**Driverless electric parcel-locker van**

**Who needs it and why**
- Delivery-robot integrators buy it as a finished vehicle, add their route software and lease it to parcel carriers.
- It serves campuses, housing estates and narrow lanes. Recipients collect parcels themselves.
- Volume: 400 vans a year.

**Parcels**
- Payload 520 kg.
- At least 30 separately locked compartments.
- The smallest take 280 x 100 x 400 mm; at least three take 280 x 320 x 400 mm.
- Every door lies between 0.6 and 1.75 m above the road.
- Doors stay locked without power, yet staff can open them without power.

**Size and mass**
- At most 3.0 m long, 1.25 m wide and 2.2 m high.
- At most 750 kg empty.
- At least 120 mm ground clearance, standing laden.

**Driving**
- 72 V supply, 5 kW continuous drive power.
- 45 km/h on the level; a 20% ramp fully laden.
- Turning radius at most 5.5 m at the outer front wheel.
- No wheel lifts in a 0.3 g bend, fully laden.
- 80 km on a charge, laden, at about 25 km/h.
- A flat van is back on its route in five minutes, with one person and no lifting.

**Safety**
- It senses all round, and a bystander can stop it by hand.
- If every supply fails, it stops without locking its wheels on a wet road.
- It stays parked, laden, on a 20% ramp.

**Environment**
- Outdoors all year, -20 to +40 °C; sunlit surfaces reach 60 °C.
- Hose-washed: IPX5.

**Must fit**
- Number plate 440 x 140 mm.
- M16 screw-in towing eye.
- Ordinary 220 V mains, for charging overnight.

The designer's answer:

**A tall load on a narrow track**

I start with masses. I allow 580 kg empty, so 1,100 kg laden. Lengths below run back from the front axle, heights up from the road. The parcels' centre sits near 1,140 mm, which puts the laden centre of gravity near 855 mm if the empty van's is at 600. With a 916 mm track the van tips at 458/855 = 0.54 g. A 0.3 g bend is possible, but only if the body hardly leans.

One bank of lockers loaded from one side would need compartments nearly a metre deep, and people can't reach into those. I put two banks back to back, each 480 mm deep, with a 40 to 100 mm spine between them for cables. Five columns at 385 mm pitch give 22 doors on the right and 14 on the left: 20 small, 12 medium and 4 tall. That makes the cabinet 1,925 mm long, over a wheelbase of 1,810 mm, and leaves the nose for the computer and controllers.

**Rails, cabinet and skin**

A folded-sheet monocoque would be lighter, but 36 door openings leave little wall to carry load. I choose two rails of 80 x 40 x 2 tube with six cross members, one under each partition line. Parcels and a 150 kg cabinet weigh 6.6 kN. Spread between the axles, that bends each rail by 6,600 x 1,810 / 8 / 2 = 0.75 kN m, or 80 MPa. Potholes triple it to 240 MPa, which uses up S235, so the rails are S355. Most other frame tubes are S235, sawn and MIG-welded to laser-cut plates.

The cabinet is laser-cut, folded and spot-welded DC01: 0.8 mm doors, 1 mm partitions, 0.7 mm shelves. The shelves fall toward the doors and drain. Catches and door eyes run to 16,000 and 14,400 a year, enough for progressive dies.

For the skin, pressed steel needs die sets that 400 vans don't justify. I vacuum-form ASA, and polycarbonate for the dark front panel, over one-sided tools and trim the panels on a router. Each panel must then release along one pull, so the nose has two corner pieces, pulled diagonally, with a header between them. ASA also moves: over 40 K, half of a 1,926 mm side panel grows 3.0 mm more than steel. Its brackets have 13 mm slots for 4.8 mm screws, which give 4.1 mm each way. Small parts with pegs or bosses are injection-moulded.

**Getting up the ramp**

A 20% ramp takes 2,120 N, and rolling adds 160 N: 590 N m at the axle. The bought 5 kW motor peaks at 85 N m, so I need at least 7:1. A single pair with an 18-tooth pinion would want a wheel about 330 mm across. That leaves some 90 mm to the road before there is a case round it. Two helical stages, 60/18 and 61/20, give 10.17:1 and 820 N m at 95% efficiency, with 143 mm under the case. The gears are 16MnCr5, hobbed and case-hardened. The case halves are sand-cast A356, with 2 degrees of draft.

Each half shaft carries 410 N m. At 25 mm diameter that is 134 MPa of shear, which suits 42CrMo4. All four wheels run on bought double-row hub units, so the half shafts only turn them.

**Keeping it upright**

The rear axle is rigid and hangs on two trailing arms that meet at one ball joint, with a lateral rod behind. Its springs stand only 540 mm apart. At 32 N/mm they resist roll with 0.5 x 32 x 540² = 4.7 kN m/rad, less than the tall load's own tipping effect. A torsion bar, waisted to 25 mm, adds about 28 kN m/rad through 250 mm levers.

In front, double wishbones swing in rubber bushes between two 5 mm bulkheads. In hard braking I take 2.8 kN at a tyre. The lower ball joint then sees 2.8 x 346/176 = 5.5 kN, so webs and a floor close the bulkheads into a box. The knuckles are ductile iron, sand-cast, since hub, caliper, two ball joints and a steering arm meet there. I take 140 N m to turn each front wheel at a standstill. Over 105 mm steering arms that is 2 x 140/0.105 = 2.7 kN at the rack, and somewhat more at full lock. The bought electric rack gives 3 kN continuously and 4.5 kN peak.

**Five minutes with a flat battery**

Charging 9.5 kWh in five minutes means 114 kW, which no 220 V socket gives. So the pack is exchanged. Out of the tail it would meet the axle; sideways between the axles the way is free. It runs on eight rollers behind a fold-down skirt and plugs itself in. Two M10 screws clamp it, and a sprung bolt backs them up. When the pack rolls out, the bolt stops it after 340 mm, while six rollers still carry it. A 2 kW charger refills it overnight.

**Locks, brakes and eyes**

Each door has a bought 12 V lock that holds without power and a pull cable to a plate behind the front panel. With the four hatch locks that makes 40 knobs. Two security screws guard the panel.

Four discs do the normal braking, fed by an electro-hydraulic unit with two supplies. If both fail, a spring brake on the motor drops in: 32 x 10.17 = 325 N m, or 1,260 N on the road. I reckon that the empty van's rear tyres hold about 1,400 N in the wet. Gear losses of 5% raise the brake's pull to about 1,330 N, too near that to promise that the wheels keep turning. A brake of 40 N m would give 1,580 N and lock them.

One lidar stands on a mast, above everything. Twelve cameras cover the rest, four of them fisheyes that look down.

**Cables, assembly and service**

The 72 V units sit behind the battery, so their heavy leads stay short. Leads from the nose to the chassis drop through two 64 mm holes in the nose floor and run between the rails. Lock leads follow ducts into the spine, and brake hoses cross to the axle level with its ball joint.

The frame is welded and coated first. Then come the front suspension, the rear axle built aside, the electronics, and the locker banks with their doors hung. Liners, stabiliser and panels follow, then the battery, the two skirts and the wheels. In service the front panel lifts off for the computer, fuses and lock boards. The left skirt opens to the motor controller, and a door comes off once its cord stay is untied and its pins are tapped out.

**Check against the brief**

- Compartments: met, 36. Beside the locks and under the stay lugs, the smallest clear 326 x 116 x 458 mm and the four tall ones 326 x 370 x 458 mm.
- Door heights: met, 715 to 1,565 mm.
- Payload of 520 kg: not shown yet. The rails' sum above leaves out the battery, the chassis units and the fatigue of the welds, which have to be worked out; the cabinet is to be tested.
- Size: met, 2,715 mm long over the rear camera, 1,092 mm over the arches with the wheels straight, 1,935 mm high.
- Empty mass: met at my 580 kg. A first sum of the pieces comes nearer 670 kg, still inside the limit, but the spring seats must then be wound up, and the laden van's ramp, parking and braking forces grow by 8%.
- Ground clearance: 143 mm standing, on tyres drawn round. The load may squash them by 23 mm before the 120 mm is lost, so their loaded radius has to be checked. At full bump the front box drops to about 94 mm.
- Supply and power: met, by the 72 V, 5 kW motor. 45 km/h needs about 250 N, or 3.1 kW: met.
- Ramp: met, 820 against 590 N m, for a short climb; the motor's continuous 240 N m won't hold it.
- Turning radius: met, about 4.9 m with the outer wheel at 22 degrees.
- 0.3 g bend: to be tested.
- Range: on paper about 120 km at a steady 25 km/h, at some 80 Wh a kilometre; stop-and-go is to be tested.
- Battery exchange, onto a trolley that isn't part of the van, and overnight charging: to be timed. 9.5 kWh at 2 kW is about five hours.
- Doors without power: met; the locks hold, and the cables open them.
- IPX5: to be tested. Cold: missed, since lithium cells mustn't be charged below 0 °C and the pack has no heater; it must get one before the first winter. Heat: missed at the tail, where the 2 mm seam closes before the side panel has grown its 3 mm. The side panels must end 2 mm sooner, which makes the seam 4 mm.
- Supply failure: missed on steep descents, since 1,260 N and the rolling drag hold the laden van only down to about 13%. On the level it needs about 61 m from 45 km/h. Wheel locking in the wet is to be tested. Before any van is delivered, springs must also apply the front discs when the supplies fail, so that with the motor's brake they give well over 2,120 - 160 = 1,960 N, which would only hold the laden van's speed on a 20% ramp. That takes load off the rear wheels, so both brakes must be sized together to keep all the empty van's wheels turning in the wet.
- Parking on the ramp: the cable-worked rear calipers must hold 2,120 N; to be tested.
- Sensing: to be tested. The roof hides the road from the lidar for some 13 m behind, and the mast collar hides it for several metres ahead and to the sides; only cameras see there. Short-range radar behind the plastic bumpers and side panels must back them up before release, so that a small child isn't left to cameras alone; its reach has to be worked out.
- Stopping by hand: met at the tail only; the one button is out of reach from the front. Before release, each nose side needs one too, wired in series with it.
- Plate, towing eye and mains inlet: met, with a seat for 440 x 140 mm, an M16 socket and a 220 V inlet.

The model doesn't have five of these changes yet: its side panels still leave the 2 mm seam, and it lacks the pack's heater, the springs that apply the front discs, the short-range radar and the stop buttons on the nose sides.

design.py (build123d, millimetres) builds the pieces and their assembly, and ends with product, the parts list, where each made piece names the folder of its shop programs. Part 1 of 6:

FILE: design.py
import contextlib
import functools
import math

from build123d import *
from build123d.topology.two_d import BRepBuilderAPI_MakeFace


# ---- main sizes
WHEELBASE, TRACK, TYRE_D, TYRE_W = 1810, 916, 516, 155
AXLE_Z = TYRE_D / 2
SIDE_X, LEAN = 530, 2  # half width at the belt; the sides lean in above it
FIELD_Y, FIELD_Z, COLUMN, COLUMNS, FIELD_H = 181, 715, 385, 5, 850  # the door field
FIELD_L = COLUMN * COLUMNS
TAIL_SEAM, TAIL_Y = FIELD_Y + FIELD_L + 2, 2170
BELT_Z, BELT_H, HEM_Z, EAVE_Z = 662, 51, 218, 1600

# ---- outer panels
WALL, BOND, GLUE_LINE, SEAM = 3, 1, 0.1, 3  # formed wall, gaps for foam tape and for glue, panel gap
ARCH_R, LIP_W, LIP_H, LIP_X, FLARE_W = 306, 34, 3, 540, 95
ARCHES = ((8, 1.5), (WHEELBASE, 0))  # middle of each arch, and how far its lip toes in
FLAT_TO = -20  # the side is flat back from here
NOSE = [  # height, foremost point, corner radius, radius of the bow, taper of the side
    (140, -494, 145, 1000, 4), (360, -492, 150, 1020, 4), (630, -474, 170, 1020, 4), (1000, -423, 205, 1000, 5),
    (1440, -326, 220, 1100, 6.5), (1640, -262, 185, 1100, 7)]
VISOR_Z, VISOR_TOP, VISOR_X, VISOR_R, VISOR_SINK, BEVEL_W, LEDGE = 630, 1436, 403, 66, 14, 24, 14  # the dark front panel
HEADER_X, NOSE_TOP, BUMPER_TOP, SKIRT_TOP = 317, 1563, 691, 480
LAMP_X, LAMP_Z, LAMP_D = 285, 792, 166
BADGE_W, BADGE_H, BADGE_Z = 154, 50, 787
PLATE_W, PLATE_H, PLATE_Z, PLINTH_Y = 440, 140, 448, -506
INSERT_X, INSERT_TOP, INSERT_LIP, TOW_X, TOW_Z = 410, 361, 266, -183, 302
VENT_Y, VENT_Z, VENT_L, VENT_W, VENT_PITCH = 27, 802, 110, 12, 21.5
PORT_Y, PORT_Z, PORT_D = 1329, 567, 142
SIDE_LAMP, AMBER_Y, LENS_Y = (1470, 615), 120, 50
BRIM = (524, -385, 225, 800, 1)  # half width, foremost point, corner radius, radius of the bow, taper
BRIM_Y, BRIM_TAIL, ROOF_X = 106, 270, 503
EAVE_H, ROOF_WALL = 28, 3.2
BAND_Z, BAND_KNEE, BAND_TOP, BAND_SEAM = 1520, 1566, EAVE_Z - 2 - BOND, 1.4
MAST_Y, MAST_Z, MAST_TOP, MAST_R, MAST_NOSE, MAST_PORT = 96, EAVE_Z + EAVE_H + 24 + BOND, 1868, 86, -190, 1770
RIGHT, FORWARD, UP, DIAGONAL = Vector(-1, 0, 0), Vector(0, -1, 0), Vector(0, 0, 1), Vector(-1, -1, 0).normalized()
cached = functools.cache


def sin(degrees):
    return math.sin(math.radians(degrees))


def cos(degrees):
    return math.cos(math.radians(degrees))


def tan(degrees):
    return math.tan(math.radians(degrees))


def ease(a, b, v):
    """0 at a, 1 at b, level at both."""
    t = min(max((v - a) / (b - a), 0), 1)
    return t * t * (3 - 2 * t)


def steps(*stops):
    """From stop to stop in even steps: start, count, stop, count, stop ..."""
    return [a + (b - a) * k / n for a, n, b in zip(stops[::2], stops[1::2], stops[2::2]) for k in range(n)] + [stops[-1]]


def faired(rows, v):
    """The row at v, on a fair curve through the given rows."""
    k = max(i for i in range(len(rows) - 1) if i == 0 or rows[i][0] <= v)
    p, a, b, q = rows[max(k - 1, 0)], rows[k], rows[k + 1], rows[min(k + 2, len(rows) - 1)]
    h = b[0] - a[0]
    t = (v - a[0]) / h
    return [a[i] + (b[i] - a[i]) * t * t * (3 - 2 * t) + h * t * (1 - t) * ((1 - t) * (b[i] - p[i]) / (b[0] - p[0]) - t * (q[i] - a[i]) / (q[0] - a[0])) for i in range(1, len(a))]


def solve(f, a, b):
    """Where f changes its sign between a and b."""
    for _ in range(26):
        m = (a + b) / 2
        a, b = (m, b) if (f(m) > 0) == (f(a) > 0) else (a, m)
    return a


# ---- frame
RAIL_X, RAIL_Z, RAIL_TOP, RAIL_Y = 200, 530, 610, (-330, FIELD_Y + FIELD_L + 30)
SILL_X, SILL_Z, SILL_TOP, SILL_Y = SIDE_X - WALL - BOND, 620, 700, 100
BEARER_TOP, BEARER_WALL, DECK_T = RAIL_TOP + 40, 1.5, 1
BEARERS = [FIELD_Y + k * COLUMN for k in range(COLUMNS + 1)]
TAIL_IN = RAIL_Y[1] + 30 + BOND
TOP_DECK = EAVE_Z - 2  # underside of the plate that carries brim, cameras and mast
STRUT_X, STRUT_Y = 170, (-300, -175)
MAST_BEARER_X, MAST_FOOT_T, BRIM_BEARERS, BEAD, ANTENNA = 50, 5, ((130, -222), (300, 122)), 4, (300, -180)
BEAM_Y, POST_Y, BOARD_Y, BOARD_Z, BOARD_X = PLINTH_Y + WALL + BOND, SILL_Y + 50, SILL_Y + 46, 1000, 130
BAY_Y, BAY_Z, BAY_TOP, BAY_X, PIVOT_BAR_Y = (420, 1040), 247, 297, 480, 1400
HATCH_AXIS, HINGE_Y, SKIRT_IN, SOCKET_X = (-488, 232), (532, 900, 1270), SIDE_X - 30 - WALL - GLUE_LINE, 462
HINGE_BAR_X, HINGE_SCREWS = 457.5, 50
WAIST_Y, WAIST_Z, HATCH_LOCK_Z, LOCK_PLATE = (442, BEARERS[3] + 30), 503, 470, 44  # the rail behind the side panel's lower edge, and the locks under its ends
HATCH_RAIL, HATCH_RAIL_Y = (497, 466), (365, 1420)  # X and Z of the tube behind a hatch's upper edge, and its ends
OUTRIGGER_Z, OUTRIGGER_L, ROD_POST_Z, BRACE_Z = (640, 745, 1473.5), 235, 266, (300, 555)
TAIL_SCREW_X, TAIL_SCREW_Z = 380, (980, 1240)  # the rear panel's screws in the outriggers and in the posts
PACK_X, PACK_Y, PACK_Z, PACK_H, ROLLER_X, BOLT_X = 420, (454, 1006), 254, 190, (-360, -120, 120, 360), -280
PACK_OUT = 340  # where the bolt stops a pack that rolls out, while it still stands on six rollers
LINER_X, LINER_TOP, LINER_HALF, LINER_Z, LINER_PITCH = (300, 480), RAIL_TOP, 348, 287, (120, 178)  # LINER_Z: the screws in its legs
LINER_MID, LINER_BAR_Y, BUMPER_ARM_X = sum(LINER_X) / 2, (ARCHES[0][0] - LINER_HALF - 10, WHEELBASE + LINER_HALF - 12), 155

# ---- what holds the outer panels
CLIP_T, CLIP_W, CLIP_FOOT, CLIP_PAD, CLIP_SLOT = 1.5, 30, 46, 34, (13, 9)  # a skin bracket; CLIP_PAD: from its leg to the middle of its pad
CLIP_REACH, LONG_REACH, BUMPER_LEAN = 20, 72, 5  # from the foot to the slot
SILL_CLIPS, SILL_CLIP_X, WAIST_CLIPS, POST_CLIPS, FLOOR_CLIPS = (256, 1420, 1560, 2060), SILL_X - 22, (500, 900, 1250), (740, 1080, 1440), (200, 400)
BUMPER_SCREW_Z = (340, 500)  # the rear bumper's screws in the tail posts

# ---- running gear
LOWER_PIVOT, UPPER_PIVOT, LOWER_BALL, UPPER_BALL = (150, 170), (190, 346), (385, 170), (372, 346)  # X and Z
BULKHEAD_Y, ARM_T, STUD_H, KNUCKLE_T, KNUCKLE_X, WHEEL_FACE = 85, 10, 22, 10, 410, 35
BALL_SHIFT, CONE_D, CONE_L, CONE_TAPER = 6, 20, 18, 8  # the lower ball leads the upper: 4 degrees of caster; the studs taper 1 in 8
STEER_BALL, RACK_Y, RACK_END, RACK_TRAVEL = (360, 105, LOWER_BALL[1] + 2 * STUD_H + CONE_L), 128, 142, 44
WEB_FOOT, WEB_HEAD, BOX_FLOOR = (118, 150), (186, 527), 148  # X and Z of the webs between the bulkheads
RACK_Z = STEER_BALL[2] - STUD_H - KNUCKLE_T / 2
EYE_X, LOWER_EYE_X, EYE_H, EYE_W, FRONT_EYE_Z = 270, 310, 24, 26, 540
DAMPER_L = math.hypot(LOWER_EYE_X - EYE_X, FRONT_EYE_Z - LOWER_BALL[1] - ARM_T / 2 - EYE_H)
SEAT_Z, SPRING_L, STROKE = 72, 230, {"front": (23, 34), "rear": (62, 62)}  # droop and bump from the laden height; bump is 50 at the wheel
REAR_BALL, PAD_Z, REAR_EYE_Y, ROD_Y, ROD_X = (0, 1452, 223), 218, 1896, 1975, 335
REAR_EYE_Z = PAD_Z + 10 + EYE_H + DAMPER_L
BAR_Y, BAR_Z, BAR_D, LEVER_X, LEVER_T, LINK_L = WHEELBASE + 250, RAIL_Z - 22.5, 30, 320, 12, 190  # stabiliser
LINK_HOLE, NUT_ROOM = 12.2, 17  # for an M12 ball stud, and what stands out for its lock nut
TRAIL, TRAIL_H = ((42, 1495), (262, 1872)), 60  # middle line and depth of a trailing arm
STUD_CIRCLE, CALIPER_AT, HUB_PILOT, HUB_FLANGE, HUB_CIRCLE = 114.3, (78, 35), 70, 116, 96
STAGES, HELIX, TOOTH_PLAY = ((2.5, 60, 18), (2, 61, 20)), 15, 0.15  # normal module, wheel, pinion: 10.17 to 1
COUNTER_AT = STAGES[0][0] * (STAGES[0][1] + STAGES[0][2]) / 2 / cos(HELIX)
MOTOR_AT = COUNTER_AT + STAGES[1][0] * (STAGES[1][1] + STAGES[1][2]) / 2 / cos(HELIX)
CASE_TILT, CASE_IN, CASE_OUT, CASE_R, CASE_WALL, CASE_RIM = 35, 56, 78, (85, 58), 8, 12
TUBE_CIRCLE, MOTOR_CIRCLE, SPLINE = 104, 96, (1, 28)

# ---- lockers; in a bank X runs along the van, Y up the leaning face and Z inward
ROWS = {"right": (5, 5, 5, 5, 2), "left": (2, 3, 3, 3, 3)}  # doors in each column
SKIN_T, DOOR_GAP, DOOR_DEPTH, PIVOT, PIN_D, PIN_L = 0.8, 4, 16.6, (8.5, 6.5), 5, 12
FACE_Z, FACE_T, BANK_DEPTH, BACK_T, LIP = 21, 1, 480, 0.6, 12
DOOR_OPEN, DOUBLER_T, WINDOW, RIM, GASKET = 100, 2, (32, 372), 15, (9, 23)  # a window's ends along its compartment, and its rim above and below
SHELF_T, SHELF_RISE, CEILING_UP = 0.7, 3, 6  # the shelves rise inward by more than the bank leans, so that they drain to the door
LUG_X, LUG_SHOULDER, LUG_UP, LUG_T, LUG_L, CANT_Y, FOOT_X, FOOT_W, FOOT_BOLT, ANGLE_X = (0.5, 16.5), 48, 1.9, 3, 52, 857, (130, 275), 28, 13, 32
LOCK, LOCK_SCREWS, LOCK_THROW, LOCK_PLUG, LOCK_STANDOFF = (13, 73, 58), ((-24, 32), (-24, 70), (28, 51)), 7.5, (20, 73), 12
PLUG_X, PULL_X, TRUNKING = 0, 6.5, 25  # a lock's plug and its release cable, from the catch; the duct that hides both
RELEASE_Z, RELEASE_H, KNOB_PITCH, KNOB_D, KNOB_GRID = 1220, 130, 30, 8, (10, 4)
EAVE_LAMPS, GROMMET_HOLE, PLUG_HOLE = (400, 870, 1405, 1875), 9, 16
BOARD_SIZE, BOARD_HOLES = (200, 120), [(x, y) for x in (-94, 0, 94) for y in (-54, 54)]
LOCK_SOCKETS = [(15 * k, y) for y in (44, -44) for k in range(-5, 6)]  # JST XH, four ways
FEED_SOCKET, BUS_SOCKET, LAMP_SOCKET = (-91, 22), (-91, 0), (-91, -22)
TAIL_CAMERAS, TAIL_LAMP, STOP_BUTTON, TAIL_R = (-420, 420), (380, 860), (-300, 1150), 38
LIDAR_D, LIDAR_H, CAP_D = 76, 60, 150


# ================================================================ the body's surface
def plan(s, width, front, corner, bow, taper):
    """Half width and Y of the nose in plan. s: below 0 the flat side in metres, to 1 the taper, to 2 the corner, to 3 the bow."""
    if s <= 0:
        return width, FLAT_TO - 1000 * s
    x, y = width - corner * cos(taper), FLAT_TO + corner * sin(taper) - front - bow
    along = -x * sin(taper) - y * cos(taper)
    run = -along + math.sqrt(along ** 2 - x * x - y * y + (bow - corner) ** 2)
    cx, cy = x - run * sin(taper), y - run * cos(taper)
    end = math.degrees(math.atan2(-cy, cx))
    if s <= 1:
        return width - s * run * sin(taper), FLAT_TO - s * run * cos(taper)
    if s <= 2:
        a = taper + (end - taper) * (s - 1)
        return cx + corner * cos(a), front + bow + cy - corner * sin(a)
    a = end + (90 - end) * (s - 2)
    return bow * cos(a), front + bow - bow * sin(a)


def side_x(z):
    return SIDE_X - max(z - FIELD_Z, 0) * tan(LEAN) - 30 * ease(620, 275, z)


def visor_x(z):
    return VISOR_X - 14 * ((z - 1000) / 400) ** 2


def beyond_visor(x, z):
    """How far a point lies outside the edge of the dark panel."""
    u, v = abs(x) - visor_x(z) + VISOR_R, max(z - VISOR_TOP, VISOR_Z - z) + VISOR_R
    return math.hypot(max(u, 0), max(v, 0)) + min(max(u, v), 0) - VISOR_R


def skin(s, z, sunk=None):
    """A point of the right half of the body, with its arch flares, the skirt's scoop and the recess of the dark panel; s from 3 to 6 is the left half."""
    x, y = plan(min(s, 6 - s), side_x(z), *faired(NOSE, z))
    x -= 20 * ease(490, 355, z) * ease(272, 355, z) * ease(250, 520, y) * ease(1560, 1250, y)
    for middle, toe in ARCHES:
        r = math.hypot(y - middle, max(z - AXLE_Z, 0))
        flare = ease(ARCH_R + LIP_W + FLARE_W, ARCH_R + LIP_W, r) * ease(BELT_Z - 4, 600, z) * ease(380, 480, x)
        x += flare * (LIP_X - LIP_H + (y - middle - 100) * tan(toe) - x)
    if y < -150:
        y += VISOR_SINK * (ease(BEVEL_W, 2, beyond_visor(x, z)) if sunk is None else sunk)
    return Vector(-x if s <= 3 else x, y, z)


def visor(s, z):
    return skin(s, z, 1)


def on_side(y, z):
    return skin(solve(lambda s: skin(s, z).Y - y, -2.4, 1.9), z)


def on_front(x, z, surface=skin):
    return surface(solve(lambda s: surface(s, z).X - x, 1.2, 4.8), z)


@cached
def stations(surface, us, vs):
    """Points of a surface with their outward normals."""
    return [[(p := surface(u, v), (surface(u + 1e-4, v) - p).cross(surface(u, v + 0.02) - p).normalized()) for u in us] for v in vs]


def net(row):
    """Control points of the cubic spline that runs through a row of points."""
    inner = [(8 * b - a - c) / 6 for a, b, c in zip(row, row[1:], row[2:])]
    return [row[0], (2 * row[0] + inner[0]) / 3, *inner, (2 * row[-1] + inner[-1]) / 3, row[-1]]


def patch(surface, us, vs, depth):
    """The surface between those stations, depth below the outside, as one spline face."""
    rows = [net([p - n * depth for p, n in row]) for row in stations(surface, tuple(us), tuple(vs))]
    spline = Face.make_surface_from_array_of_points([[(0, 0, 0), (0, 1, 0)], [(1, 0, 0), (1, 1, 0)]]).geom_adaptor()
    spline.IncreaseDegree(3, 3)
    for insert, spans in ((spline.InsertUKnot, len(us) - 1), (spline.InsertVKnot, len(vs) - 1)):
        for knot in steps(0, spans, 1)[1:-1]:
            insert(knot, 1, 1e-9)
    for i, column in enumerate(zip(*rows), 1):
        for j, point in enumerate(net(column), 1):
            spline.SetPole(i, j, point.to_pnt())
    return Face(BRepBuilderAPI_MakeFace(spline, 1e-7).Face())


def behind(face, pull, reach=700):
    return Solid.extrude(face, Vector(pull) * -reach)


def view(pull):
    """The plane in which a panel is trimmed."""
    pull = Vector(pull).normalized()
    return Plane(origin=(0, 0, 0), x_dir=(1, 0, 0) if abs(pull.Z) > 0.9 else Vector(0, 0, 1).cross(pull), z_dir=pull)


def seen(pull, *runs):
    """The outline through runs of points on the body, as seen along the pull."""
    flat = [[Vector(*tuple(view(pull).to_local_coords(p))[:2]) for p in run] for run in runs]
    return Face(Wire([Edge.make_spline([*run, after[0]]) if len(run) > 1 else Edge.make_line(run[0], after[0]) for run, after in zip(flat, flat[1:] + flat[:1])]))


def through(outline, pull):
    return Solid.extrude(view(pull).offset(-2400) * outline, Vector(pull).normalized() * 4800)


def arch_lip(which, depth):
    """The raised band round a wheel arch, as a flat disc with a bevelled rim."""
    middle, toe = ARCHES[which]
    r, rim = ARCH_R + LIP_W - depth * tan(15), ARCH_R + LIP_W + 12 - depth
    with BuildPart() as lip:
        with BuildSketch(Plane.XZ) as section:
            Polygon((0, -depth), (r, -depth), (rim, -depth - (rim - r) * tan(30)), (rim, -depth - 12), (0, -depth - 12), align=None)
            fillet(section.vertices().sort_by_distance((r, -depth, 0))[0], 15 - depth)
        revolve(axis=Axis.Z)
    return Plane(origin=(-LIP_X + 100 * tan(toe), middle, AXLE_Z), x_dir=(0, 0, -1), z_dir=(-cos(toe), -sin(toe), 0)) * lip.part


def arch_point(which, angle):
    """On the edge of an arch; the angle rises from the rear."""
    return on_side(ARCHES[which][0] + ARCH_R * cos(angle), AXLE_Z + ARCH_R * sin(angle))


def other_hand(piece):
    with BuildPart() as hand:
        add(mirror(piece, Plane.YZ, mode=Mode.PRIVATE))
    return hand.part


def laid(shape, pull):
    """A panel as it lies on its tool, with Z along the pull."""
    with BuildPart() as panel:
        add(view(pull).to_local_coords(shape))
    return panel.part


def formed(grid, pull, outline, lips=(), start=0, wall=WALL):
    """A formed panel: the skin between its outside and inside surfaces, trimmed along the pull."""
    outside, inside = (behind(patch(*grid, depth), pull).fuse(*[arch_lip(k, depth) for k in lips]) if lips else behind(patch(*grid, depth), pull) for depth in (start, start + wall))
    with BuildPart() as panel:
        add(through(outline, pull))
        add(outside, mode=Mode.INTERSECT, clean=False)
        add(inside, mode=Mode.SUBTRACT, clean=False)
    return max(panel.solids(), key=lambda s: s.bounding_box().diagonal)


# ================================================================ nose
NOSE_GRID = (skin, steps(-0.26, 11, 0, 5, 1, 7, 1.55, 14, 2, 8, 2.2, 4, 2.42), steps(440, 18, 730, 12, 1330, 16, 1475, 4, 1615))
FENDER = [(-262, BUMPER_TOP), (-228, 684), (-196, 661), (-140, 603)]  # the seam from the dark panel down to the arch
FENDER_ANGLE, NOSE_END = 108, FIELD_Y - 4


def visor_edge(inset, z0, z1, count=9):
    """Points on the right edge of the dark panel, or inset from it."""
    return [(-solve(lambda x: beyond_visor(x, z) + inset, 200, 460), z) for z in steps(z0, count, z1)]


def fender_seam(lift):
    top = BUMPER_TOP + lift
    return [on_side(y, top) for y in (-345, -320, -290)] + [on_side(y + lift * 0.5, z + lift) for y, z in FENDER]


@cached
def nose_side_outline():
    x, top, low = HEADER_X + SEAM / 2, VISOR_TOP - LEDGE, BUMPER_TOP + SEAM / 2
    rear = math.degrees(math.acos((NOSE_END - ARCHES[0][0]) / ARCH_R))
    corner = visor_edge(LEDGE, top - 3, top - 50, 6)
    down = visor_edge(LEDGE, top - 80, low, 12)
    outline = seen(DIAGONAL,
                   [arch_point(0, rear)] + [on_side(NOSE_END, z) for z in (560, 600, 640, 680)], [on_side(NOSE_END, FIELD_Z)],
                   [on_side(NOSE_END, NOSE_TOP)], [on_front(-x, z) for z in (NOSE_TOP, 1520, 1480, 1460, 1448, 1436)],
                   [on_front(-x, top)] + [on_front(*p) for p in corner + down[:-1]], [on_front(*down[-1])],
                   fender_seam(SEAM / 2)[2:], [arch_point(0, a) for a in steps(FENDER_ANGLE - 0.4, 6, rear)[:-1]])
    flat = lambda y, z: view(DIAGONAL).to_local_coords(on_side(y, z))
    with BuildSketch() as trim:
        add(outline)
        with Locations(*[(flat(VENT_Y, z).X, z) for z in steps(VENT_Z, 3, VENT_Z + 3 * VENT_PITCH)]):
            SlotOverall(VENT_L * cos(45), VENT_W, mode=Mode.SUBTRACT)
        with Locations(*[(flat(y, BELT_Z + BELT_H / 2).X + 1, BELT_Z + BELT_H / 2) for y in (AMBER_Y, LENS_Y)]):
            Circle(7, mode=Mode.SUBTRACT)  # lamp leads
    return trim.face()


@cached
def make_right_nose_side():
    return laid(formed(NOSE_GRID, DIAGONAL, nose_side_outline(), lips=[0]), DIAGONAL)


def make_left_nose_side():
    return other_hand(make_right_nose_side())


HEADER_GRID = (skin, steps(1.9, 3, 2.1, 14, 3.9, 3, 4.1), steps(1385, 16, 1475, 4, 1605))


def header_outline():
    with BuildSketch() as trim:
        with Locations((0, VISOR_TOP - LEDGE)):
            Rectangle(2 * HEADER_X - SEAM - 4, NOSE_TOP - VISOR_TOP + LEDGE, align=(Align.CENTER, Align.MIN))
    return trim.face()


def make_nose_header():
    return formed(HEADER_GRID, FORWARD, header_outline())


VISOR_GRID = (visor, steps(1.35, 8, 2, 14, 4, 8, 4.65), steps(590, 14, 1480))


def visor_outline():
    low, high = VISOR_Z + VISOR_R, VISOR_TOP - VISOR_R
    with BuildSketch() as trim:
        with BuildLine():
            Polyline((0, VISOR_Z), (visor_x(low) - VISOR_R, VISOR_Z))
            RadiusArc((visor_x(low) - VISOR_R, VISOR_Z), (visor_x(low), low), -VISOR_R)
            ThreePointArc((visor_x(low), low), (VISOR_X, 1000), (visor_x(high), high))
            RadiusArc((visor_x(high), high), (visor_x(high) - VISOR_R, VISOR_TOP), -VISOR_R)
            Polyline((visor_x(high) - VISOR_R, VISOR_TOP), (0, VISOR_TOP))
            mirror(about=Plane.YZ)
        make_face()
        with Locations((-LAMP_X, LAMP_Z), (LAMP_X, LAMP_Z)):
            Circle(LAMP_D / 2 + 1, mode=Mode.SUBTRACT)
    return trim.face()


def make_front_panel():
    return formed(VISOR_GRID, FORWARD, visor_outline(), start=-WALL - BOND)


BUMPER_GRID = (skin, steps(0.1, 10, 1, 10, 1.55, 14, 2, 8, 2.25, 11, 3.75), steps(170, 18, 590, 16, 740))


def plinth(depth):
    with BuildPart() as pad:
        with BuildSketch(Plane.XZ.offset(-PLINTH_Y - depth)):
            with Locations((0, PLATE_Z)):
                RectangleRounded(PLATE_W + 16 - 1.6 * depth, PLATE_H + 16 - 1.6 * depth, 18 - 0.8 * depth)
        extrude(amount=-60, taper=-12)
        fillet(pad.faces().sort_by(Axis.Y)[0].edges(), 8 - depth)
    return pad.part


def bumper_body(depth):
    body = behind(patch(*BUMPER_GRID, depth), DIAGONAL).fuse(plinth(depth))
    foot = body.faces().filter_by(GeomType.BSPLINE).sort_by(Axis.Y)[0].inner_wires()[0].edges()
    return body.solid().fillet(5 + depth, foot).fuse(arch_lip(0, depth))


def bumper_side_outline():
    """As seen from the right."""
    at = lambda p: (-p.Y, p.Z)
    seam, start = [at(p) for p in fender_seam(-SEAM / 2)[3:]], at(arch_point(0, FENDER_ANGLE + 0.4))
    foot = (math.sqrt(ARCH_R ** 2 - (AXLE_Z - HEM_Z) ** 2) - ARCHES[0][0], HEM_Z)
    with BuildSketch() as trim:
        with BuildLine():
            Spline(*seam, start, tangents=[(-1, 0), Vector(start) - seam[-1]])
            RadiusArc(start, foot, ARCH_R)
            Polyline(foot, (560, HEM_Z), (560, seam[0][1]), seam[0])
        make_face()
    return trim.face()


def insert_opening(grow=0):
    with BuildSketch() as opening:
        Polygon((-INSERT_X - 14 - grow, HEM_Z - 60), (INSERT_X + 14 + grow, HEM_Z - 60), (INSERT_X - 32 + grow, INSERT_TOP + grow), (32 - INSERT_X - grow, INSERT_TOP + grow), align=None)
        fillet(opening.vertices().group_by(Axis.Y)[-1], 62 + grow)
    return opening.face()


def visor_opening():
    with BuildSketch() as opening:
        with Locations((0, VISOR_Z + LEDGE)):
            RectangleRounded(2 * (visor_x(BUMPER_TOP) - LEDGE), 200, VISOR_R - LEDGE, align=(Align.CENTER, Align.MIN))
    return opening.face()


def make_front_bumper():
    with BuildPart() as bumper:
        with BuildSketch(view(RIGHT)):
            add(bumper_side_outline())
        extrude(amount=600)
        add([through(insert_opening(), FORWARD), through(visor_opening(), FORWARD)], mode=Mode.SUBTRACT)
        add(bumper_body(0), mode=Mode.INTERSECT, clean=False)
        add(bumper_body(WALL), mode=Mode.SUBTRACT, clean=False)
        mirror(about=Plane.YZ)
    return bumper.solid()


def scoop(s, z):
    """The grey insert: hollow under the plate, with a lip that stands out at the hem."""
    p = skin(s, z)
    within = ease(0, 45, INSERT_X - 6 - (z - HEM_Z) * 0.25 - abs(p.X))
    return p + Vector(0, within * (20 * ease(INSERT_TOP, 325, z) - 46 * ease(315, INSERT_LIP - 6, z)), 0)


TOW_SIZE = (72, 62)
INSERT_GRID = (scoop, steps(1.5, 10, 2, 6, 2.25, 8, 3.75, 6, 4, 10, 4.5), steps(185, 3, 245, 16, 370, 3, 410))


def insert_outline():
    with BuildSketch() as trim:
        add(insert_opening(9))
        with Locations((0, HEM_Z + 1)):
            Rectangle(1000, 200, align=(Align.CENTER, Align.MAX), mode=Mode.SUBTRACT)
        with Locations((TOW_X, TOW_Z)):
            RectangleRounded(*TOW_SIZE, 14, mode=Mode.SUBTRACT)
    return trim.face()


def make_bumper_insert():
    return formed(INSERT_GRID, FORWARD, insert_outline(), start=WALL + BOND)


TOW_GRID = (scoop, steps(2.25, 6, 2.78), steps(240, 16, 362))


def make_tow_cap():
    """Flush with the insert; its edge is drafted toward the front. A peg on its back pushes into the plug of the towing socket."""
    with BuildPart() as cap:
        with BuildSketch(view(FORWARD).offset(420)):
            with Locations((TOW_X, TOW_Z)):
                RectangleRounded(TOW_SIZE[0] - 0.4, TOW_SIZE[1] - 0.4, 13.8)
        extrude(amount=90, taper=1)
        add(behind(patch(*TOW_GRID, WALL + BOND), FORWARD), mode=Mode.INTERSECT, clean=False)
        add(behind(patch(*TOW_GRID, 2 * WALL + BOND), FORWARD) - Solid.make_cone(2.6, 3.2, 50, Plane((TOW_X, TOW_Y + 14, TOW_Z), z_dir=FORWARD)), mode=Mode.SUBTRACT, clean=False)
    return cap.solid()


# ================================================================ lower sides
SIDE_GRID = (skin, steps(-2.2, 68, -0.15), steps(330, 18, 700))
SKIRT_GRID = (skin, steps(-1.65, 48, -0.22), steps(175, 20, 525))
SKIRT_ANGLE, SKIRT_Y = 37, (322, 1480)


def on_arch(which, angle):
    """As seen from the right."""
    return -ARCHES[which][0] - ARCH_R * cos(angle), AXLE_Z + ARCH_R * sin(angle)


def side_panel_outline(port):
    top, low, nose = BELT_Z - 1, SKIRT_TOP + SEAM / 2, FIELD_Y + 1
    front = on_arch(0, math.degrees(math.acos((nose - ARCHES[0][0]) / ARCH_R)))
    rear = on_arch(1, 24)
    with BuildSketch() as trim:
        with BuildLine():
            Polyline(rear, (-TAIL_SEAM, rear[1]), (-TAIL_SEAM, top), (-nose, top), front)
            RadiusArc(front, on_arch(0, SKIRT_ANGLE + 0.3), -ARCH_R)
            FilletPolyline(on_arch(0, SKIRT_ANGLE + 0.3), (-SKIRT_Y[0], low), (-SKIRT_Y[1], low), on_arch(1, 179.7 - SKIRT_ANGLE), radius=30)
            RadiusArc(on_arch(1, 179.7 - SKIRT_ANGLE), rear, -ARCH_R)
        make_face()
        with Locations((-SIDE_LAMP[0], SIDE_LAMP[1] - 8)):
            Circle(5.5, mode=Mode.SUBTRACT)  # lamp lead
        if port:
            with Locations((-PORT_Y, PORT_Z)):
                Circle(46, mode=Mode.SUBTRACT)
    return trim.face()


def make_right_side_panel():
    return formed(SIDE_GRID, RIGHT, side_panel_outline(True), lips=[0, 1])


def make_left_side_panel():
    return other_hand(formed(SIDE_GRID, RIGHT, side_panel_outline(False), lips=[0, 1]))


def skirt_outline():
    hem, top = math.degrees(math.asin((HEM_Z - AXLE_Z) / ARCH_R)), SKIRT_TOP - SEAM / 2
    with BuildSketch() as trim:
        with BuildLine():
            FilletPolyline(on_arch(0, SKIRT_ANGLE - 0.3), (-SKIRT_Y[0], top), (-SKIRT_Y[1], top), on_arch(1, 180.3 - SKIRT_ANGLE), radius=27)
            RadiusArc(on_arch(1, 180.3 - SKIRT_ANGLE), on_arch(1, 180 - hem), ARCH_R)
            Line(on_arch(1, 180 - hem), on_arch(0, hem))
            RadiusArc(on_arch(0, hem), on_arch(0, SKIRT_ANGLE - 0.3), ARCH_R)
        make_face()
    return trim.face()


@cached
def make_battery_hatch():
    return formed(SKIRT_GRID, RIGHT, skirt_outline(), lips=[0, 1])


def make_service_hatch():
    return other_hand(make_battery_hatch())


# ================================================================ roof, brim, camera band, mast

def eave(depth, width, rise, radius):
    """Section of a roof's edge, depth below its outside: a drafted wall, a round shoulder and a gentle slope; X runs inward."""
    slope = math.degrees(math.atan2(rise, width))
    shoulder, top = EAVE_H - depth / cos(slope), EAVE_H + rise - depth
    knee = (depth + EAVE_H * tan(5), shoulder + (depth + EAVE_H * tan(5)) * tan(slope))
    ridge = ((top - shoulder) / tan(slope), top)
    with BuildSketch() as section:
        Polygon((depth - 8 * tan(5), -8), knee, ridge, (width + 7.5, top), (width + 7.5, -8), align=None)
        for corner, r in ((knee, radius), (ridge, 32)):
            fillet(section.vertices().sort_by_distance((*corner, 0))[0], r - depth)
    return section.face()


def crowned(outline, depth, width, rise, radius):
    """The eave's section swept round a plan, with the flat top inside it."""
    path = Plane.XY.offset(EAVE_Z) * outline.wire()
    start, way = path @ 0, path % 0
    inward = min((UP.cross(way), way.cross(UP)), key=lambda v: (start + v - path.center(CenterOf.BOUNDING_BOX)).length)
    with BuildPart() as dome:
        sweep(Plane(origin=start, x_dir=inward, z_dir=inward.cross(UP)) * eave(depth, width, rise, radius), path)
        with BuildSketch(Plane.XY.offset(EAVE_Z - 8)):
            add(outline)
            offset(amount=-width - 7)
        extrude(amount=EAVE_H + rise - depth + 8)
    return dome.part


def brim_plan():
    width, front, corner, bow, _ = BRIM
    x = width - corner
    y = front + bow - math.sqrt((bow - corner) ** 2 - x * x)
    meet = (x * bow / (bow - corner), front + bow - (front + bow - y) * bow / (bow - corner))
    with BuildSketch() as section:
        with BuildLine():
            ThreePointArc((-meet[0], meet[1]), (0, front), meet)
            for hand in (-1, 1):
                RadiusArc((hand * meet[0], meet[1]), (hand * width, y), -hand * corner)
                flank = TangentArc((hand * width, y), (hand * (width - 66), 300), tangent=(0, 1))
            ThreePointArc(flank @ 1, (0, 300 + (width - 66) * (1 + (flank % 1).X) / (flank % 1).Y), (66 - width, 300))
        make_face()
    return section.face()


def roof_plan():
    with BuildSketch() as section:
        with Locations((0, TAIL_Y + 2)):
            RectangleRounded(2 * ROOF_X, TAIL_Y, 52, align=(Align.CENTER, Align.MAX))
    return section.face()


def brim_body(depth):
    return crowned(brim_plan(), depth, 110, 24, 16)


def roof_body(depth):
    return crowned(roof_plan(), depth, 44, 20, 22)


def roof_outline(way):
    """What lies before (-1) or behind (1) the seam between brim and roof."""
    y, far = BRIM_Y + way * SEAM / 2, (BRIM[1] - 40, TAIL_Y + 40)[way > 0]
    with BuildSketch() as trim:
        with BuildLine():
            ThreePointArc((-ROOF_X, y), (0, y + BRIM_TAIL - BRIM_Y), (ROOF_X, y))
            Polyline((ROOF_X, y), (ROOF_X + 50, y - 35), (ROOF_X + 50, far), (-ROOF_X - 50, far), (-ROOF_X - 50, y - 35), (-ROOF_X, y))
        make_face()
    return trim.face()


def mast_section(z, depth):
    """Round at the top, and drawn out forward on the way down."""
    t = (MAST_TOP - z) / (MAST_TOP - MAST_Z)
    r, reach = MAST_R + 20 * t, (MAST_Y - MAST_NOSE + 50) * t
    points = []
    for a in range(0, 360, 15):
        ahead = ease(-0.25, 1, cos(a))
        points.append(((r - 14 * t * ahead - depth * (1 + 0.25 * ahead)) * sin(a), MAST_Y - (r - depth * (1 + 0.6 * ahead)) * cos(a) - (reach - 90 * t) * ahead))
    return Face(Wire([Edge.make_spline(points, periodic=True, parameters=list(range(25)))]))


def brim_outline():
    with BuildSketch() as trim:
        add(roof_outline(-1))
        with Locations((0, MAST_Y)):
            Circle(60, mode=Mode.SUBTRACT)  # for the lidar's post
    return trim.face()


def roof_piece(body, outline, wall):
    with BuildPart() as panel:
        with BuildSketch(Plane.XY.offset(EAVE_Z + GLUE_LINE)):
            add(outline)
        extrude(amount=100)
        add(body(0), mode=Mode.INTERSECT)
        add(body(wall), mode=Mode.SUBTRACT)
    return max(panel.solids(), key=lambda s: s.volume)


def make_brim():
    return roof_piece(brim_body, brim_outline(), WALL)


def make_roof():
    return roof_piece(roof_body, roof_outline(1), ROOF_WALL)


PORT_H, PORT_R, PORT_BOW, PORT_FLARE = 76, 30, 300, 5  # the rear camera's bay in the cone
HOOD_Y, MAST_CAMERA = MAST_Y + 26, (MAST_Y + 80, MAST_PORT - 18)  # the bay's back; Y and Z of the camera's face
HOOD_GATE = Vector(MAST_R, HOOD_Y - 16, MAST_PORT)


def mast_body(depth):
    return Solid.make_loft([(Plane.XY.offset(z) * mast_section(z, depth)).outer_wire() for z in (MAST_Z, MAST_TOP)], ruled=True)


def mast_port(inset=0):
    """The bay runs right across the cone's back, bowed round the lidar's post, and flares toward the rear."""
    back, half = PORT_BOW + inset, PORT_H / 2 + inset * (tan(PORT_FLARE) - 1 / cos(PORT_FLARE))
    far, wide = PORT_BOW + 300, half + (300 - inset) * tan(PORT_FLARE)
    centre = Vector(0, HOOD_Y - PORT_BOW, MAST_PORT)
    with BuildPart() as port:
        with BuildSketch(Plane(centre, x_dir=(1, 0, 0), z_dir=FORWARD)) as section:
            Polygon((back, -half), (far, -wide), (far, wide), (back, half), align=None)
            fillet(section.vertices().group_by(Axis.X)[0], PORT_R - inset)
        revolve(axis=Axis(centre, UP), revolution_arc=180)
    return port.part


def make_mast_cone():
    with BuildPart() as cone:
        add(mast_body(0))
        add([mast_body(WALL), mast_port()], mode=Mode.SUBTRACT)
    return cone.part


def band(s, z):
    """The camera band: upright under the brim, then sloping back to the nose."""
    half = min(s, 6 - s)
    width, front, corner, bow, taper = BRIM
    inset = 8 + (BAND_TOP - z) * 0.12
    high = Vector(*plan(half, width - inset, front + inset, corner - inset, bow - inset, taper))
    low = Vector(*plan(half, side_x(BAND_Z), *faired(NOSE, BAND_Z)))
    low += (Vector(1, 0) * cos(30 * max(half, 0)) - Vector(0, 1) * sin(30 * max(half, 0))) * 8
    knee = BAND_KNEE - z
    t = (knee + math.hypot(knee, 4)) / 2 / (BAND_KNEE - BAND_Z)
    t -= 0.85 * (t - 1 + math.hypot(t - 1, 0.1)) / 2
    p = high + (low - high) * t
    x = p.X - 0.8 * ease(20, 130, p.Y + (BAND_TOP - z) * 0.5) * (p.X - side_x(z) - 4)
    return Vector(-x if s <= 3 else x, p.Y, z)


BAND_GRID = (band, steps(1.2, 8, 2, 12, 4, 8, 4.8), steps(1495, 24, 1625))
CHEEK_PULL = Vector(-cos(15), -sin(15), 0)
CHEEK_GRID = (band, steps(-0.17, 10, 0, 3, 1, 8, 1.7), steps(1490, 24, 1625))
CAMERA_Z, CLUSTER_X, CLUSTER_PITCH, WINDOW_X = 1582, 25, 50, (-186, 128)
SCOOP_X, SCOOP_Z = (-178, -84, -72), 1545  # the notch under the speaker: both ends of its floor, and where it meets the knee
CHEEK_POD, CHEEK_CAMERA = -10, -112
MESH_PITCH, MESH_W, MESH_X = 15, 6, 330


def on_band(x, z):
    return on_front(x, z, band)


def on_cheek(y, z):
    return band(solve(lambda s: band(s, z).Y - y, -0.2, 1.9), z)


@cached
def band_outline():
    a, b, low = BAND_SEAM + 0.028, 6 - BAND_SEAM - 0.028, BAND_KNEE - 2
    across = lambda s0, s1, z: [band(s, z) for s in steps(s0, 12, s1)[:-1]]
    s0, s1 = (solve(lambda s: band(s, CAMERA_Z).X - x, 2, 4) for x in WINDOW_X)
    toe, foot, knee = (solve(lambda s: band(s, z).X - x, 2, 4) for x, z in zip(SCOOP_X, (SCOOP_Z, SCOOP_Z, low)))
    heights = steps(BAND_Z, 6, BAND_TOP)
    outline = seen(FORWARD, [band(s, BAND_Z) for s in steps(a, 5, 2, 8, 4, 5, b)[:-1]], [band(b, z) for z in heights[:-1]],
                   [band(s, heights[-1]) for s in steps(b, 5, 4, 4, s1)[:-1]], [band(s1, heights[-1])], across(s1, knee, low), [band(knee, low)], across(foot, toe, SCOOP_Z), [band(toe, SCOOP_Z)], [band(s0, low)],
                   [band(s, heights[-1]) for s in steps(s0, 4, 2, 5, a)[:-1]], [band(a, z) for z in heights[:0:-1]])
    flat = lambda p: tuple(view(FORWARD).to_local_coords(p))[:2]
    share = lambda x: 0.36 if WINDOW_X[0] - 16 < x < SCOOP_X[2] else 1
    ends = [(Vector(flat(on_band(x - 11, BAND_Z + 9))), Vector(flat(on_band(x - 11 + 22 * share(x), BAND_Z + 9 + 24 * share(x))))) for x in steps(-MESH_X, 2 * MESH_X // MESH_PITCH, MESH_X)]
    outline = outline.fillet_2d(5, [outline.vertices().sort_by_distance((*flat(band(*p)), 0))[0] for p in ((s0, low), (toe, SCOOP_Z), (foot, SCOOP_Z), (s1, low))])
    return Face(outline.outer_wire(), [SlotCenterPoint((a + b) / 2, b, MESH_W, mode=Mode.PRIVATE).wire() for a, b in ends])


def make_camera_band():
    return formed(BAND_GRID, FORWARD, band_outline())


def cheek_outline():
    seam, top = BAND_SEAM - 0.012, BAND_TOP
    outline = seen(CHEEK_PULL, [on_cheek(45, BAND_Z)], [band(seam, z) for z in steps(BAND_Z, 6, top)[:-1]], [band(seam, top)], [on_cheek(BRIM_Y - 6, top)], [on_cheek(BRIM_Y - 14, BAND_KNEE)])
    with BuildSketch() as trim:
        add(outline)
        with Locations(*[tuple(view(CHEEK_PULL).to_local_coords(on_cheek(y, CAMERA_Z - 1)))[:2] for y in (CHEEK_POD, CHEEK_CAMERA)]):
            Circle(11.6, mode=Mode.SUBTRACT)
    return trim.face()


@cached
def make_right_band_cheek():
    return laid(formed(CHEEK_GRID, CHEEK_PULL, cheek_outline()), CHEEK_PULL)


def make_left_band_cheek():
    return other_hand(make_right_band_cheek())


# ================================================================ features that many pieces share
LOW = (Align.CENTER, Align.CENTER, Align.MIN)


def at(origin, z=UP, x=None):
    z = Vector(z).normalized()
    x = Vector(((1, 0, 0) if abs(z.X) < 0.9 else (0, 0, 1)) if x is None else x)
    return Plane(origin=origin, z_dir=z, x_dir=x - z * x.dot(z)).location


def block(x0, x1, y0, y1, z0, z1, mode=Mode.ADD):
    add(Solid.make_box(x1 - x0, y1 - y0, z1 - z0, Plane((x0, y0, z0))), mode=mode)


def rod(d, a, b, mode=Mode.ADD):
    a, b = Vector(a), Vector(b)
    add(Solid.make_cylinder(d / 2, (b - a).length, Plane(a, z_dir=b - a)), mode=mode)


def drill(d, points, z0, z1):
    add([Solid.make_cylinder(d / 2, z1 - z0, Plane((x, y, z0))) for x, y in points], mode=Mode.SUBTRACT)


def circle(d, count, start=0, x=0):
    return [(x + d / 2 * cos(start + 360 * k / count), d / 2 * sin(start + 360 * k / count)) for k in range(count)]


def turned(*profile):
    """Revolved about Z from (diameter, z) corners; a third number rounds that corner."""
    with BuildPart() as part:
        with BuildSketch(Plane.XZ) as section:
            Polygon(*[(p[0] / 2, p[1]) for p in profile], align=None)
            for d, z, r in (p for p in profile if len(p) > 2):
                fillet(section.vertices().sort_by_distance((d / 2, z, 0))[0], r)
        revolve(axis=Axis.Z)
    return part.part


def plate(corners, t, holes=(), radius=0):
    """Flat on Z = 0; holes are (x, y, diameter)."""
    with BuildPart() as part:
        with BuildSketch() as blank:
            Polygon(*corners, align=None)
            if radius:
                fillet(blank.vertices(), radius)
        extrude(amount=t, dir=UP)
        for d in {h[2] for h in holes}:
            drill(d, [h[:2] for h in holes if h[2] == d], 0, t)
    return part.part


def oblong(x0, x1, y0, y1):
    return [(x0, y0), (x1, y0), (x1, y1), (x0, y1)]


def both_sides(half):
    return half + [(-x, y) for x, y in half[::-1]]


def tube(w, h, wall, length, start=0, end=0, holes=()):
    """Rectangular tube along Z, mitred by start and end; holes (x, z, diameter) go through along Y."""
    with BuildPart() as part:
        with BuildSketch(Plane.XY.offset(-w)):
            RectangleRounded(w, h, 2 * wall)
            RectangleRounded(w - 2 * wall, h - 2 * wall, wall, mode=Mode.SUBTRACT)
        extrude(amount=length + 2 * w)
        split(bisect_by=Plane((0, 0, 0), z_dir=(-sin(start), 0, cos(start))))
        split(bisect_by=Plane((0, 0, length), z_dir=(sin(end), 0, -cos(end))))
        for x, z, d in holes:
            rod(d, (x, -h, z), (x, h, z), Mode.SUBTRACT)
    return part.part


def flange(a, b, height, t, r, angle=90):
    """Bent up from the edge a to b of a sheet on Z = 0, which lies to the left of it; height is the outside size."""
    a, b = Vector(a), Vector(b)
    along = (b - a).normalized()
    leg, on_arc = height - (r + t) * tan(angle / 2), lambda radius, turn: Vector(radius * sin(turn), r + t - radius * cos(turn))
    way = Vector(cos(angle), sin(angle)) * leg
    inside, outside = on_arc(r, angle), on_arc(r + t, angle)
    arcs = [Edge.make_three_point_arc(*[on_arc(radius, angle * k / 2) for k in range(3)]) for radius in (r, r + t)]
    lines = [Edge.make_line(p, q) for p, q in (((0, 0), (0, t)), (inside, inside + way), (inside + way, outside + way), (outside + way, outside))]
    return Solid.extrude(Plane(origin=a, x_dir=along.cross(UP), z_dir=-along) * Face(Wire(arcs + lines)), b - a)


def pan(x0, x1, y0, y1, t, r, height):
    """A tray with four walls and open corners; the sizes are outside ones."""
    c, k = oblong(x0 + r + t, x1 - r - t, y0 + r + t, y1 - r - t), t / 2
    with BuildPart() as part:
        add(plate(c, t))
        for a, b in zip(c, c[1:] + c[:1]):
            way = (Vector(b) - Vector(a)).normalized() * k
            add(flange(Vector(a) + way, Vector(b) - way, height, t, r))
    return part.part


def teeth(module, count, play, helix=0):
    """The section of an involute wheel of 20 degrees, with a tooth on +X."""
    pitch = module * count / 2 / cos(helix)
    base, tip, root = pitch / math.hypot(1, tan(20) / cos(helix)), pitch + module, pitch - 1.25 * module
    roll = lambda r: math.degrees(math.tan(a := math.acos(min(base / r, 1))) - a)
    half = lambda r: 90 / count - math.degrees(play / 2 / pitch) + roll(pitch) - roll(r)
    polar = lambda r, a: (r * cos(a), r * sin(a))
    low, edges = max(base, root), []
    for a in steps(0, count, 360)[:-1]:
        for way, mid in ((1, a), (-1, a + 360 / count)):
            flank = [polar(r, mid + way * half(r)) for r in steps(low, 4, tip)]
            edges.append(Edge.make_spline(flank) if helix else Edge.make_three_point_arc(*flank[::2]))
            if low > root:
                edges.append(Edge.make_line(polar(root, mid + way * half(low)), polar(low, mid + way * half(low))))
        edges.append(Edge.make_three_point_arc(*[polar(tip, a + k * half(tip)) for k in (-1, 0, 1)]))
        edges.append(Edge.make_three_point_arc(*[polar(root, v) for v in (a + half(low), a + 180 / count, a + 360 / count - half(low))]))
    return Face(Wire(edges))


def spline_hole():
    """Corners of the broached hole for the half shafts' splines."""
    module, count = SPLINE
    pitch = module * count / 2
    shape = [(pitch - 0.95, -0.37), (pitch + 0.1, -0.285), (pitch + 1.2, -0.125), (pitch + 1.2, 0.125), (pitch + 0.1, 0.285), (pitch - 0.95, 0.37)]
    return [(r * cos(360 * (k + f) / count), r * sin(360 * (k + f) / count)) for k in range(count) for r, f in shape]


# ================================================================ frame: steel tube and plate, MIG welded
def make_rail():
    return tube(40, 80, 2, RAIL_Y[1] - RAIL_Y[0])


def make_front_tie():
    return tube(40, 40, 2, 2 * RAIL_X - 40)


def make_bearer():
    """The locker banks' screws bear on the upper wall; heads and washers pass the lower. The holes leave the banks 2.5 of float each way."""
    half = SILL_X - 30
    spots = [(-hand * FOOT_BOLT, half + hand * x) for hand in (-1, 1) for x in (*FOOT_X, ANGLE_X)]
    with BuildPart() as bearer:
        add(tube(60, 40, BEARER_WALL, 2 * half, holes=[(x, z, 11) for x, z in spots]))
        for x, z in spots:
            rod(23, (x, 0, z), (x, 20, z), Mode.SUBTRACT)
        for z in [half + hand * x for hand in (-1, 1) for x in LINER_LEG_X]:
            rod(3.8, (0, 0, z), (0, 20, z), Mode.SUBTRACT)
    return bearer.part


def make_sill():
    with BuildPart() as sill:
        add(tube(30, SILL_TOP - SILL_Z, 1.5, FIELD_Y + FIELD_L - SILL_Y))
        y, z = (SILL_Z + SILL_TOP - BELT_H) / 2 - BELT_Z, AMBER_Y - SILL_Y
        rod(GROMMET_HOLE, (-15, y, z), (15, y, z), Mode.SUBTRACT)  # for the marker's lead
        for x, y in [(h * (SILL_X - 15 - SILL_CLIP_X), y) for h in (-1, 1) for y in SILL_CLIPS]:  # the inner row takes the side panel's screws, the outer drains the tube
            rod(3.8, (x, 0, y - SILL_Y), (x, SILL_TOP - SILL_Z, y - SILL_Y), Mode.SUBTRACT)
    return sill.part


def post_holes():
    return [(BEAD - BOND + CLIP_REACH - 15, (z - SILL_TOP) / cos(LEAN), 3.8) for z in POST_CLIPS]

def make_nose_post():
    return tube(30, POST_Y - SILL_Y, 1.5, (TOP_DECK - SILL_TOP) / cos(LEAN), LEAN, LEAN, post_holes())


def post_place(hand):
    """X points inward."""
    x = SIDE_X - (SILL_TOP - FIELD_Z) * tan(LEAN) - (WALL + BOND + 15) / cos(LEAN)
    return at((hand * x, (SILL_Y + POST_Y) / 2, SILL_TOP), (-hand * sin(LEAN), 0, cos(LEAN)), (-hand * cos(LEAN), 0, -sin(LEAN)))


STRUT_LEAN = math.degrees(math.atan2(STRUT_Y[1] - STRUT_Y[0], TOP_DECK - RAIL_TOP - 2))


def make_nose_strut():
    return tube(25, 25, 1.5, (TOP_DECK - RAIL_TOP - 2) / cos(STRUT_LEAN), STRUT_LEAN, STRUT_LEAN)


DECK_BEAM_Z, TIE_Y = TOP_DECK - 20, STRUT_Y[1] - 1.5
DECK_BEAM_X = SIDE_X - (DECK_BEAM_Z - FIELD_Z) * tan(LEAN) - (WALL + BOND + 30) / cos(LEAN)


def make_deck_beam():
    """Between the nose posts. With the strut tie and two bearers it carries the mast, so that the deck is only a skin."""
    return tube(40, 25, 1.5, 2 * DECK_BEAM_X, LEAN, -LEAN)


def make_strut_tie():
    return tube(25, 25, 1.5, 2 * STRUT_X - 25)


def make_mast_bearer():
    return tube(25, 25, 1.5, POST_Y - 25 - TIE_Y - 12.5)


def make_brim_bearer():
    return tube(25, 45, 1.5, 130)


def make_tail_post():
    return tube(40, 30, 1.5, EAVE_Z - 2 - BAY_TOP, holes=[(0, z - BAY_TOP, 3.8) for z in BUMPER_SCREW_Z + TAIL_SCREW_Z])


def make_bumper_beam():
    return tube(40, 80, 2, 380)


def make_bumper_arm():
    return tube(40, 40, 2, -BULKHEAD_Y - 5 - BEAM_Y - 40)


TOW_Y, TOW_D, TOW_L = -438, 30, 60


def make_tow_socket():
    """For a towing eye M16, behind the tow cap."""
    return turned((16, 0), (TOW_D - 1, 0), (TOW_D, 0.5), (TOW_D, TOW_L - 0.5), (TOW_D - 1, TOW_L), (16, TOW_L))


def make_tow_plate():
    """Between bumper arm and rail; X and Y are the van's Y and Z."""
    foot = TOW_Z + math.sqrt((TOW_D / 2) ** 2 - (TOW_X + RAIL_X - 20) ** 2)
    return plate([(TOW_Y, foot), (TOW_Y + TOW_L + 10, foot), (-265, PLATE_Z), (-265, RAIL_Z + 32), (RAIL_Y[0], RAIL_Z + 32), (TOW_Y, PLATE_Z + 14)], 5, [(-350, 400, 50)], 4)


def make_lashing_eye():
    """Hangs under the end of a rail."""
    return plate(both_sides([(22, 0), (22, -40), (10, -52)]), 5, [(0, -28, 24)], 2)


def make_hanger():
    return tube(30, 40, 2, RAIL_Z - BAY_TOP)


def make_pivot_bar():
    return tube(40, 40, 2, 2 * PACK_X)


ROD_POST_LEAN = math.degrees(math.atan2(ROD_X - RAIL_X, RAIL_Z - ROD_POST_Z))
BRACE_X = ROD_X - (BRACE_Z[0] - ROD_POST_Z) * tan(ROD_POST_LEAN) - 15 / cos(ROD_POST_LEAN)
BRACE_SPAN = BRACE_X + RAIL_X - 20
BRACE_RISE = math.degrees(math.atan2(BRACE_Z[1] - BRACE_Z[0], BRACE_SPAN))


def make_rod_post():
    """Leans out from under the left rail, down to the lateral rod's fixed end."""
    return tube(30, 40, 2, (RAIL_Z - ROD_POST_Z) / cos(ROD_POST_LEAN), ROD_POST_LEAN, ROD_POST_LEAN)


def make_rod_brace():
    """Takes the lateral rod's force from its post up to the other rail."""
    return tube(25, 25, 1.5, BRACE_SPAN / cos(BRACE_RISE), BRACE_RISE + ROD_POST_LEAN, BRACE_RISE)


def make_tail_outrigger():
    return tube(25, 25, 1.5, OUTRIGGER_L, holes=[(0, TAIL_SCREW_X - RAIL_X - 20, 3.8)])


def make_tail_tie():
    return tube(25, 25, 1.5, 2 * RAIL_X - 40)


def section_place(y, z, hand, depth):
    """Behind the side at that station, with X up its slope and Z inward."""
    rise = (on_side(y, z + 10) - on_side(y, z - 10)).normalized()
    inward, p = Vector(rise.Z, 0, -rise.X), on_side(y, z)
    return at(mirrored(p + inward * depth, hand), mirrored(inward, hand), mirrored(rise, hand))


def mirrored(p, hand):
    return Vector(-hand * p.X, p.Y, p.Z)


def waist(hand):
    """The middle of the waist rail."""
    return section_place(sum(WAIST_Y) / 2, WAIST_Z, hand, WALL + BEAD + CLIP_REACH)


def make_waist_rail():
    return tube(25, 25, 1.5, WAIST_Y[1] - WAIST_Y[0], holes=[(0, y - WAIST_Y[0], 3.8) for y in WAIST_CLIPS])


def make_waist_hanger():
    """Hangs from the sill, and leaves room for the charge inlet; X and Y are the van's X and Z on the left."""
    low, high = [(p.X, p.Z) for p in ((waist(1) * Pos(up, 0, -16)).position for up in (-15, 15))]
    sill, foot = SILL_X - 30, HATCH_LOCK_Z + 4
    return plate([(400, foot + 14), (400, foot), (470, foot), (480, foot + 8), low, high, (478, 532), (478, 592), (sill + 22, 604), (sill + 22, SILL_Z), (sill, SILL_Z), (sill, BEARER_TOP - 2), (462, BEARER_TOP - 2)], 3, radius=2)


def make_hatch_rail():
    """Frames a hatch's upper edge, and carries its two catches."""
    return tube(20, 20, 1.5, HATCH_RAIL_Y[1] - HATCH_RAIL_Y[0])


@cached
def make_right_hatch_bead():
    """Fills the gap between the straight rail and the curved hatch, and shears as the plastic grows in the sun."""
    x, z = HATCH_RAIL
    with BuildPart() as bead:
        block(-SIDE_X, -x - 10, *HATCH_RAIL_Y, z - 7, z + 7)
        add(behind(patch(*SKIRT_GRID, WALL), RIGHT, 40), mode=Mode.INTERSECT, clean=False)
    return bead.part


def make_left_hatch_bead():
    return other_hand(make_right_hatch_bead())


def make_lock_plate():
    """Stands off a waist hanger; the catch swings out through the notch."""
    half = [(4, 54), (4, SHELF_Z), (LOCK_PLATE, SHELF_Z), (LOCK_PLATE, SHELF_Z + LOCK[2])]
    return plate(both_sides(half), 2, [(y, z, 5.4) for y, z in LOCK_SCREWS])


def make_hinge_bar():
    """The hinges are screwed to its outer side, below the pack's way."""
    return tube(25, 25, 1.5, 1370 - BAY_Y[0], holes=[(0, y + way * HINGE_SCREWS - BAY_Y[0], 3.8) for y in HINGE_Y for way in (-1, 1)])


def make_battery_rail():
    """Channel 50 x 30 x 4, with X down; the upper flange is cut back at the ends, so that the rollers land on the lower before they enter."""
    with BuildPart() as rail:
        with BuildSketch():
            Polygon((-25, 0), (25, 0), (25, 30), (21, 30), (21, 4), (-21, 4), (-21, 30), (-25, 30), align=None)
        extrude(amount=2 * BAY_X)
        for z, way in ((0, 1), (2 * BAY_X, -1)):
            split(bisect_by=Plane((25, 0, z), z_dir=(1, 0, way)))
    return rail.part


def make_bulkhead():
    outline = both_sides([(LOWER_PIVOT[0] + 24, BOX_FLOOR), (RAIL_X + 20, 330), (RAIL_X + 20, RAIL_Z)])
    holes = [(h * x, z, 12.5) for h in (-1, 1) for x, z in (LOWER_PIVOT, UPPER_PIVOT)] + [(h * 55, RACK_Z, 11) for h in (-1, 1)]
    with BuildPart() as part:
        add(plate(outline, 5, holes, 8))
        with BuildSketch():
            with Locations((0, 372)):
                RectangleRounded(250, 220, 40)
        extrude(amount=5, mode=Mode.SUBTRACT)
    return part.part


def make_bulkhead_web():
    """With the floor, two of these close the bulkheads into a box that takes the wishbones' braking force up to the rails."""
    length = math.dist(WEB_FOOT, WEB_HEAD)
    return plate(oblong(0, length, -BULKHEAD_Y, BULKHEAD_Y), 3, [(length * share, 0, 80) for share in (0.2, 0.5, 0.8)])


def make_bulkhead_floor():
    half = LOWER_PIVOT[0] + 16
    return plate(oblong(-half, half, -BULKHEAD_Y - 10, BULKHEAD_Y + 10), 4, [(0, 0, 30)], 6)


def make_pivot_plate():
    return plate(oblong(-60, 60, PIVOT_BAR_Y - 20 - REAR_BALL[1], 36), 12, [(0, 0, 44.3)], 10)


def make_pivot_boss():
    """The tapered seat of the rear axle's ball stud."""
    return turned((CONE_D, 0), (43, 0), (44, 0.5), (44, CONE_L - 0.5), (43, CONE_L), (CONE_D - CONE_L / CONE_TAPER, CONE_L))


def make_front_upper_lug():
    """Stands off the rail's side along X."""
    reach = EYE_X - RAIL_X - 20
    return plate([(0, -10), (reach - 22, -10), (reach - 8, -17), (reach + 17, -17), (reach + 17, 14), (0, RAIL_TOP - 2 - FRONT_EYE_Z)], 5, [(reach, 0, 12.5)], 3)


def make_rear_upper_lug():
    """Hooks over the rail's top."""
    reach, top = EYE_X - RAIL_X - 20, RAIL_TOP - REAR_EYE_Z
    return plate([(0, -17), (reach + 17, -17), (reach + 17, 14), (0, top + 30), (-36, top + 12), (-36, top), (0, top)], 5, [(reach, 0, 12.5)], 3)


def make_lower_lug():
    return plate(both_sides([(20, 0), (17, EYE_H + 8), (8, EYE_H + 17)]), 5, [(0, EYE_H, 12.5)], 1.5)


UNITS = {  # bought boxes: where they stand, and their length, width and height
    "Driving computer": ((0, -150), (300, 220, 90)), "Vehicle controller": ((-260, 30), (110, 160, 40)), "Navigation unit": ((-260, -150), (120, 110, 45)),
    "Fuse box": ((255, 40), (130, 190, 60)), "Brake unit": ((255, -150), (130, 130, 140)),
    "Motor controller": ((280, 1250), (210, 170, 80)), "Distribution box": ((50, 1160), (190, 180, 90)), "Charger": ((-208, 1190), (130, 240, 95)),
    "Converter": ((-40, 1318), (190, 100, 60)), "Auxiliary battery": ((-350, 1160), (130, 190, 165))}
CLAMPED, CLAMP_OUT, LOOM_HOLE, EARTH = "Auxiliary battery", 3.5, (120, 30), (-100, 1120)
LINER_SCREWS = [(u * LINER_PITCH[0] / 2, v * LINER_PITCH[1] / 2) for u in (-1, 1) for v in (-1, 1)]
LINER_LEG_X = [LINER_MID + u * LINER_PITCH[0] / 2 for u in (-1, 1)]


def unit_screws(size):
    return [(u * size[0] / 5, v * (size[1] / 2 - 16)) for u in (-1, 1) for v in (-1, 1)]


def unit_holes(nose):
    return [(x + u, y + v, 6.6) for name, ((x, y), size) in UNITS.items() if (y < BAY_Y[0]) == nose and name != CLAMPED for u, v in unit_screws(size)]


def clamp_bolts():
    (x, y), size = UNITS[CLAMPED]
    return [(x, y + v * (size[1] / 2 + CLAMP_OUT)) for v in (-1, 1)]
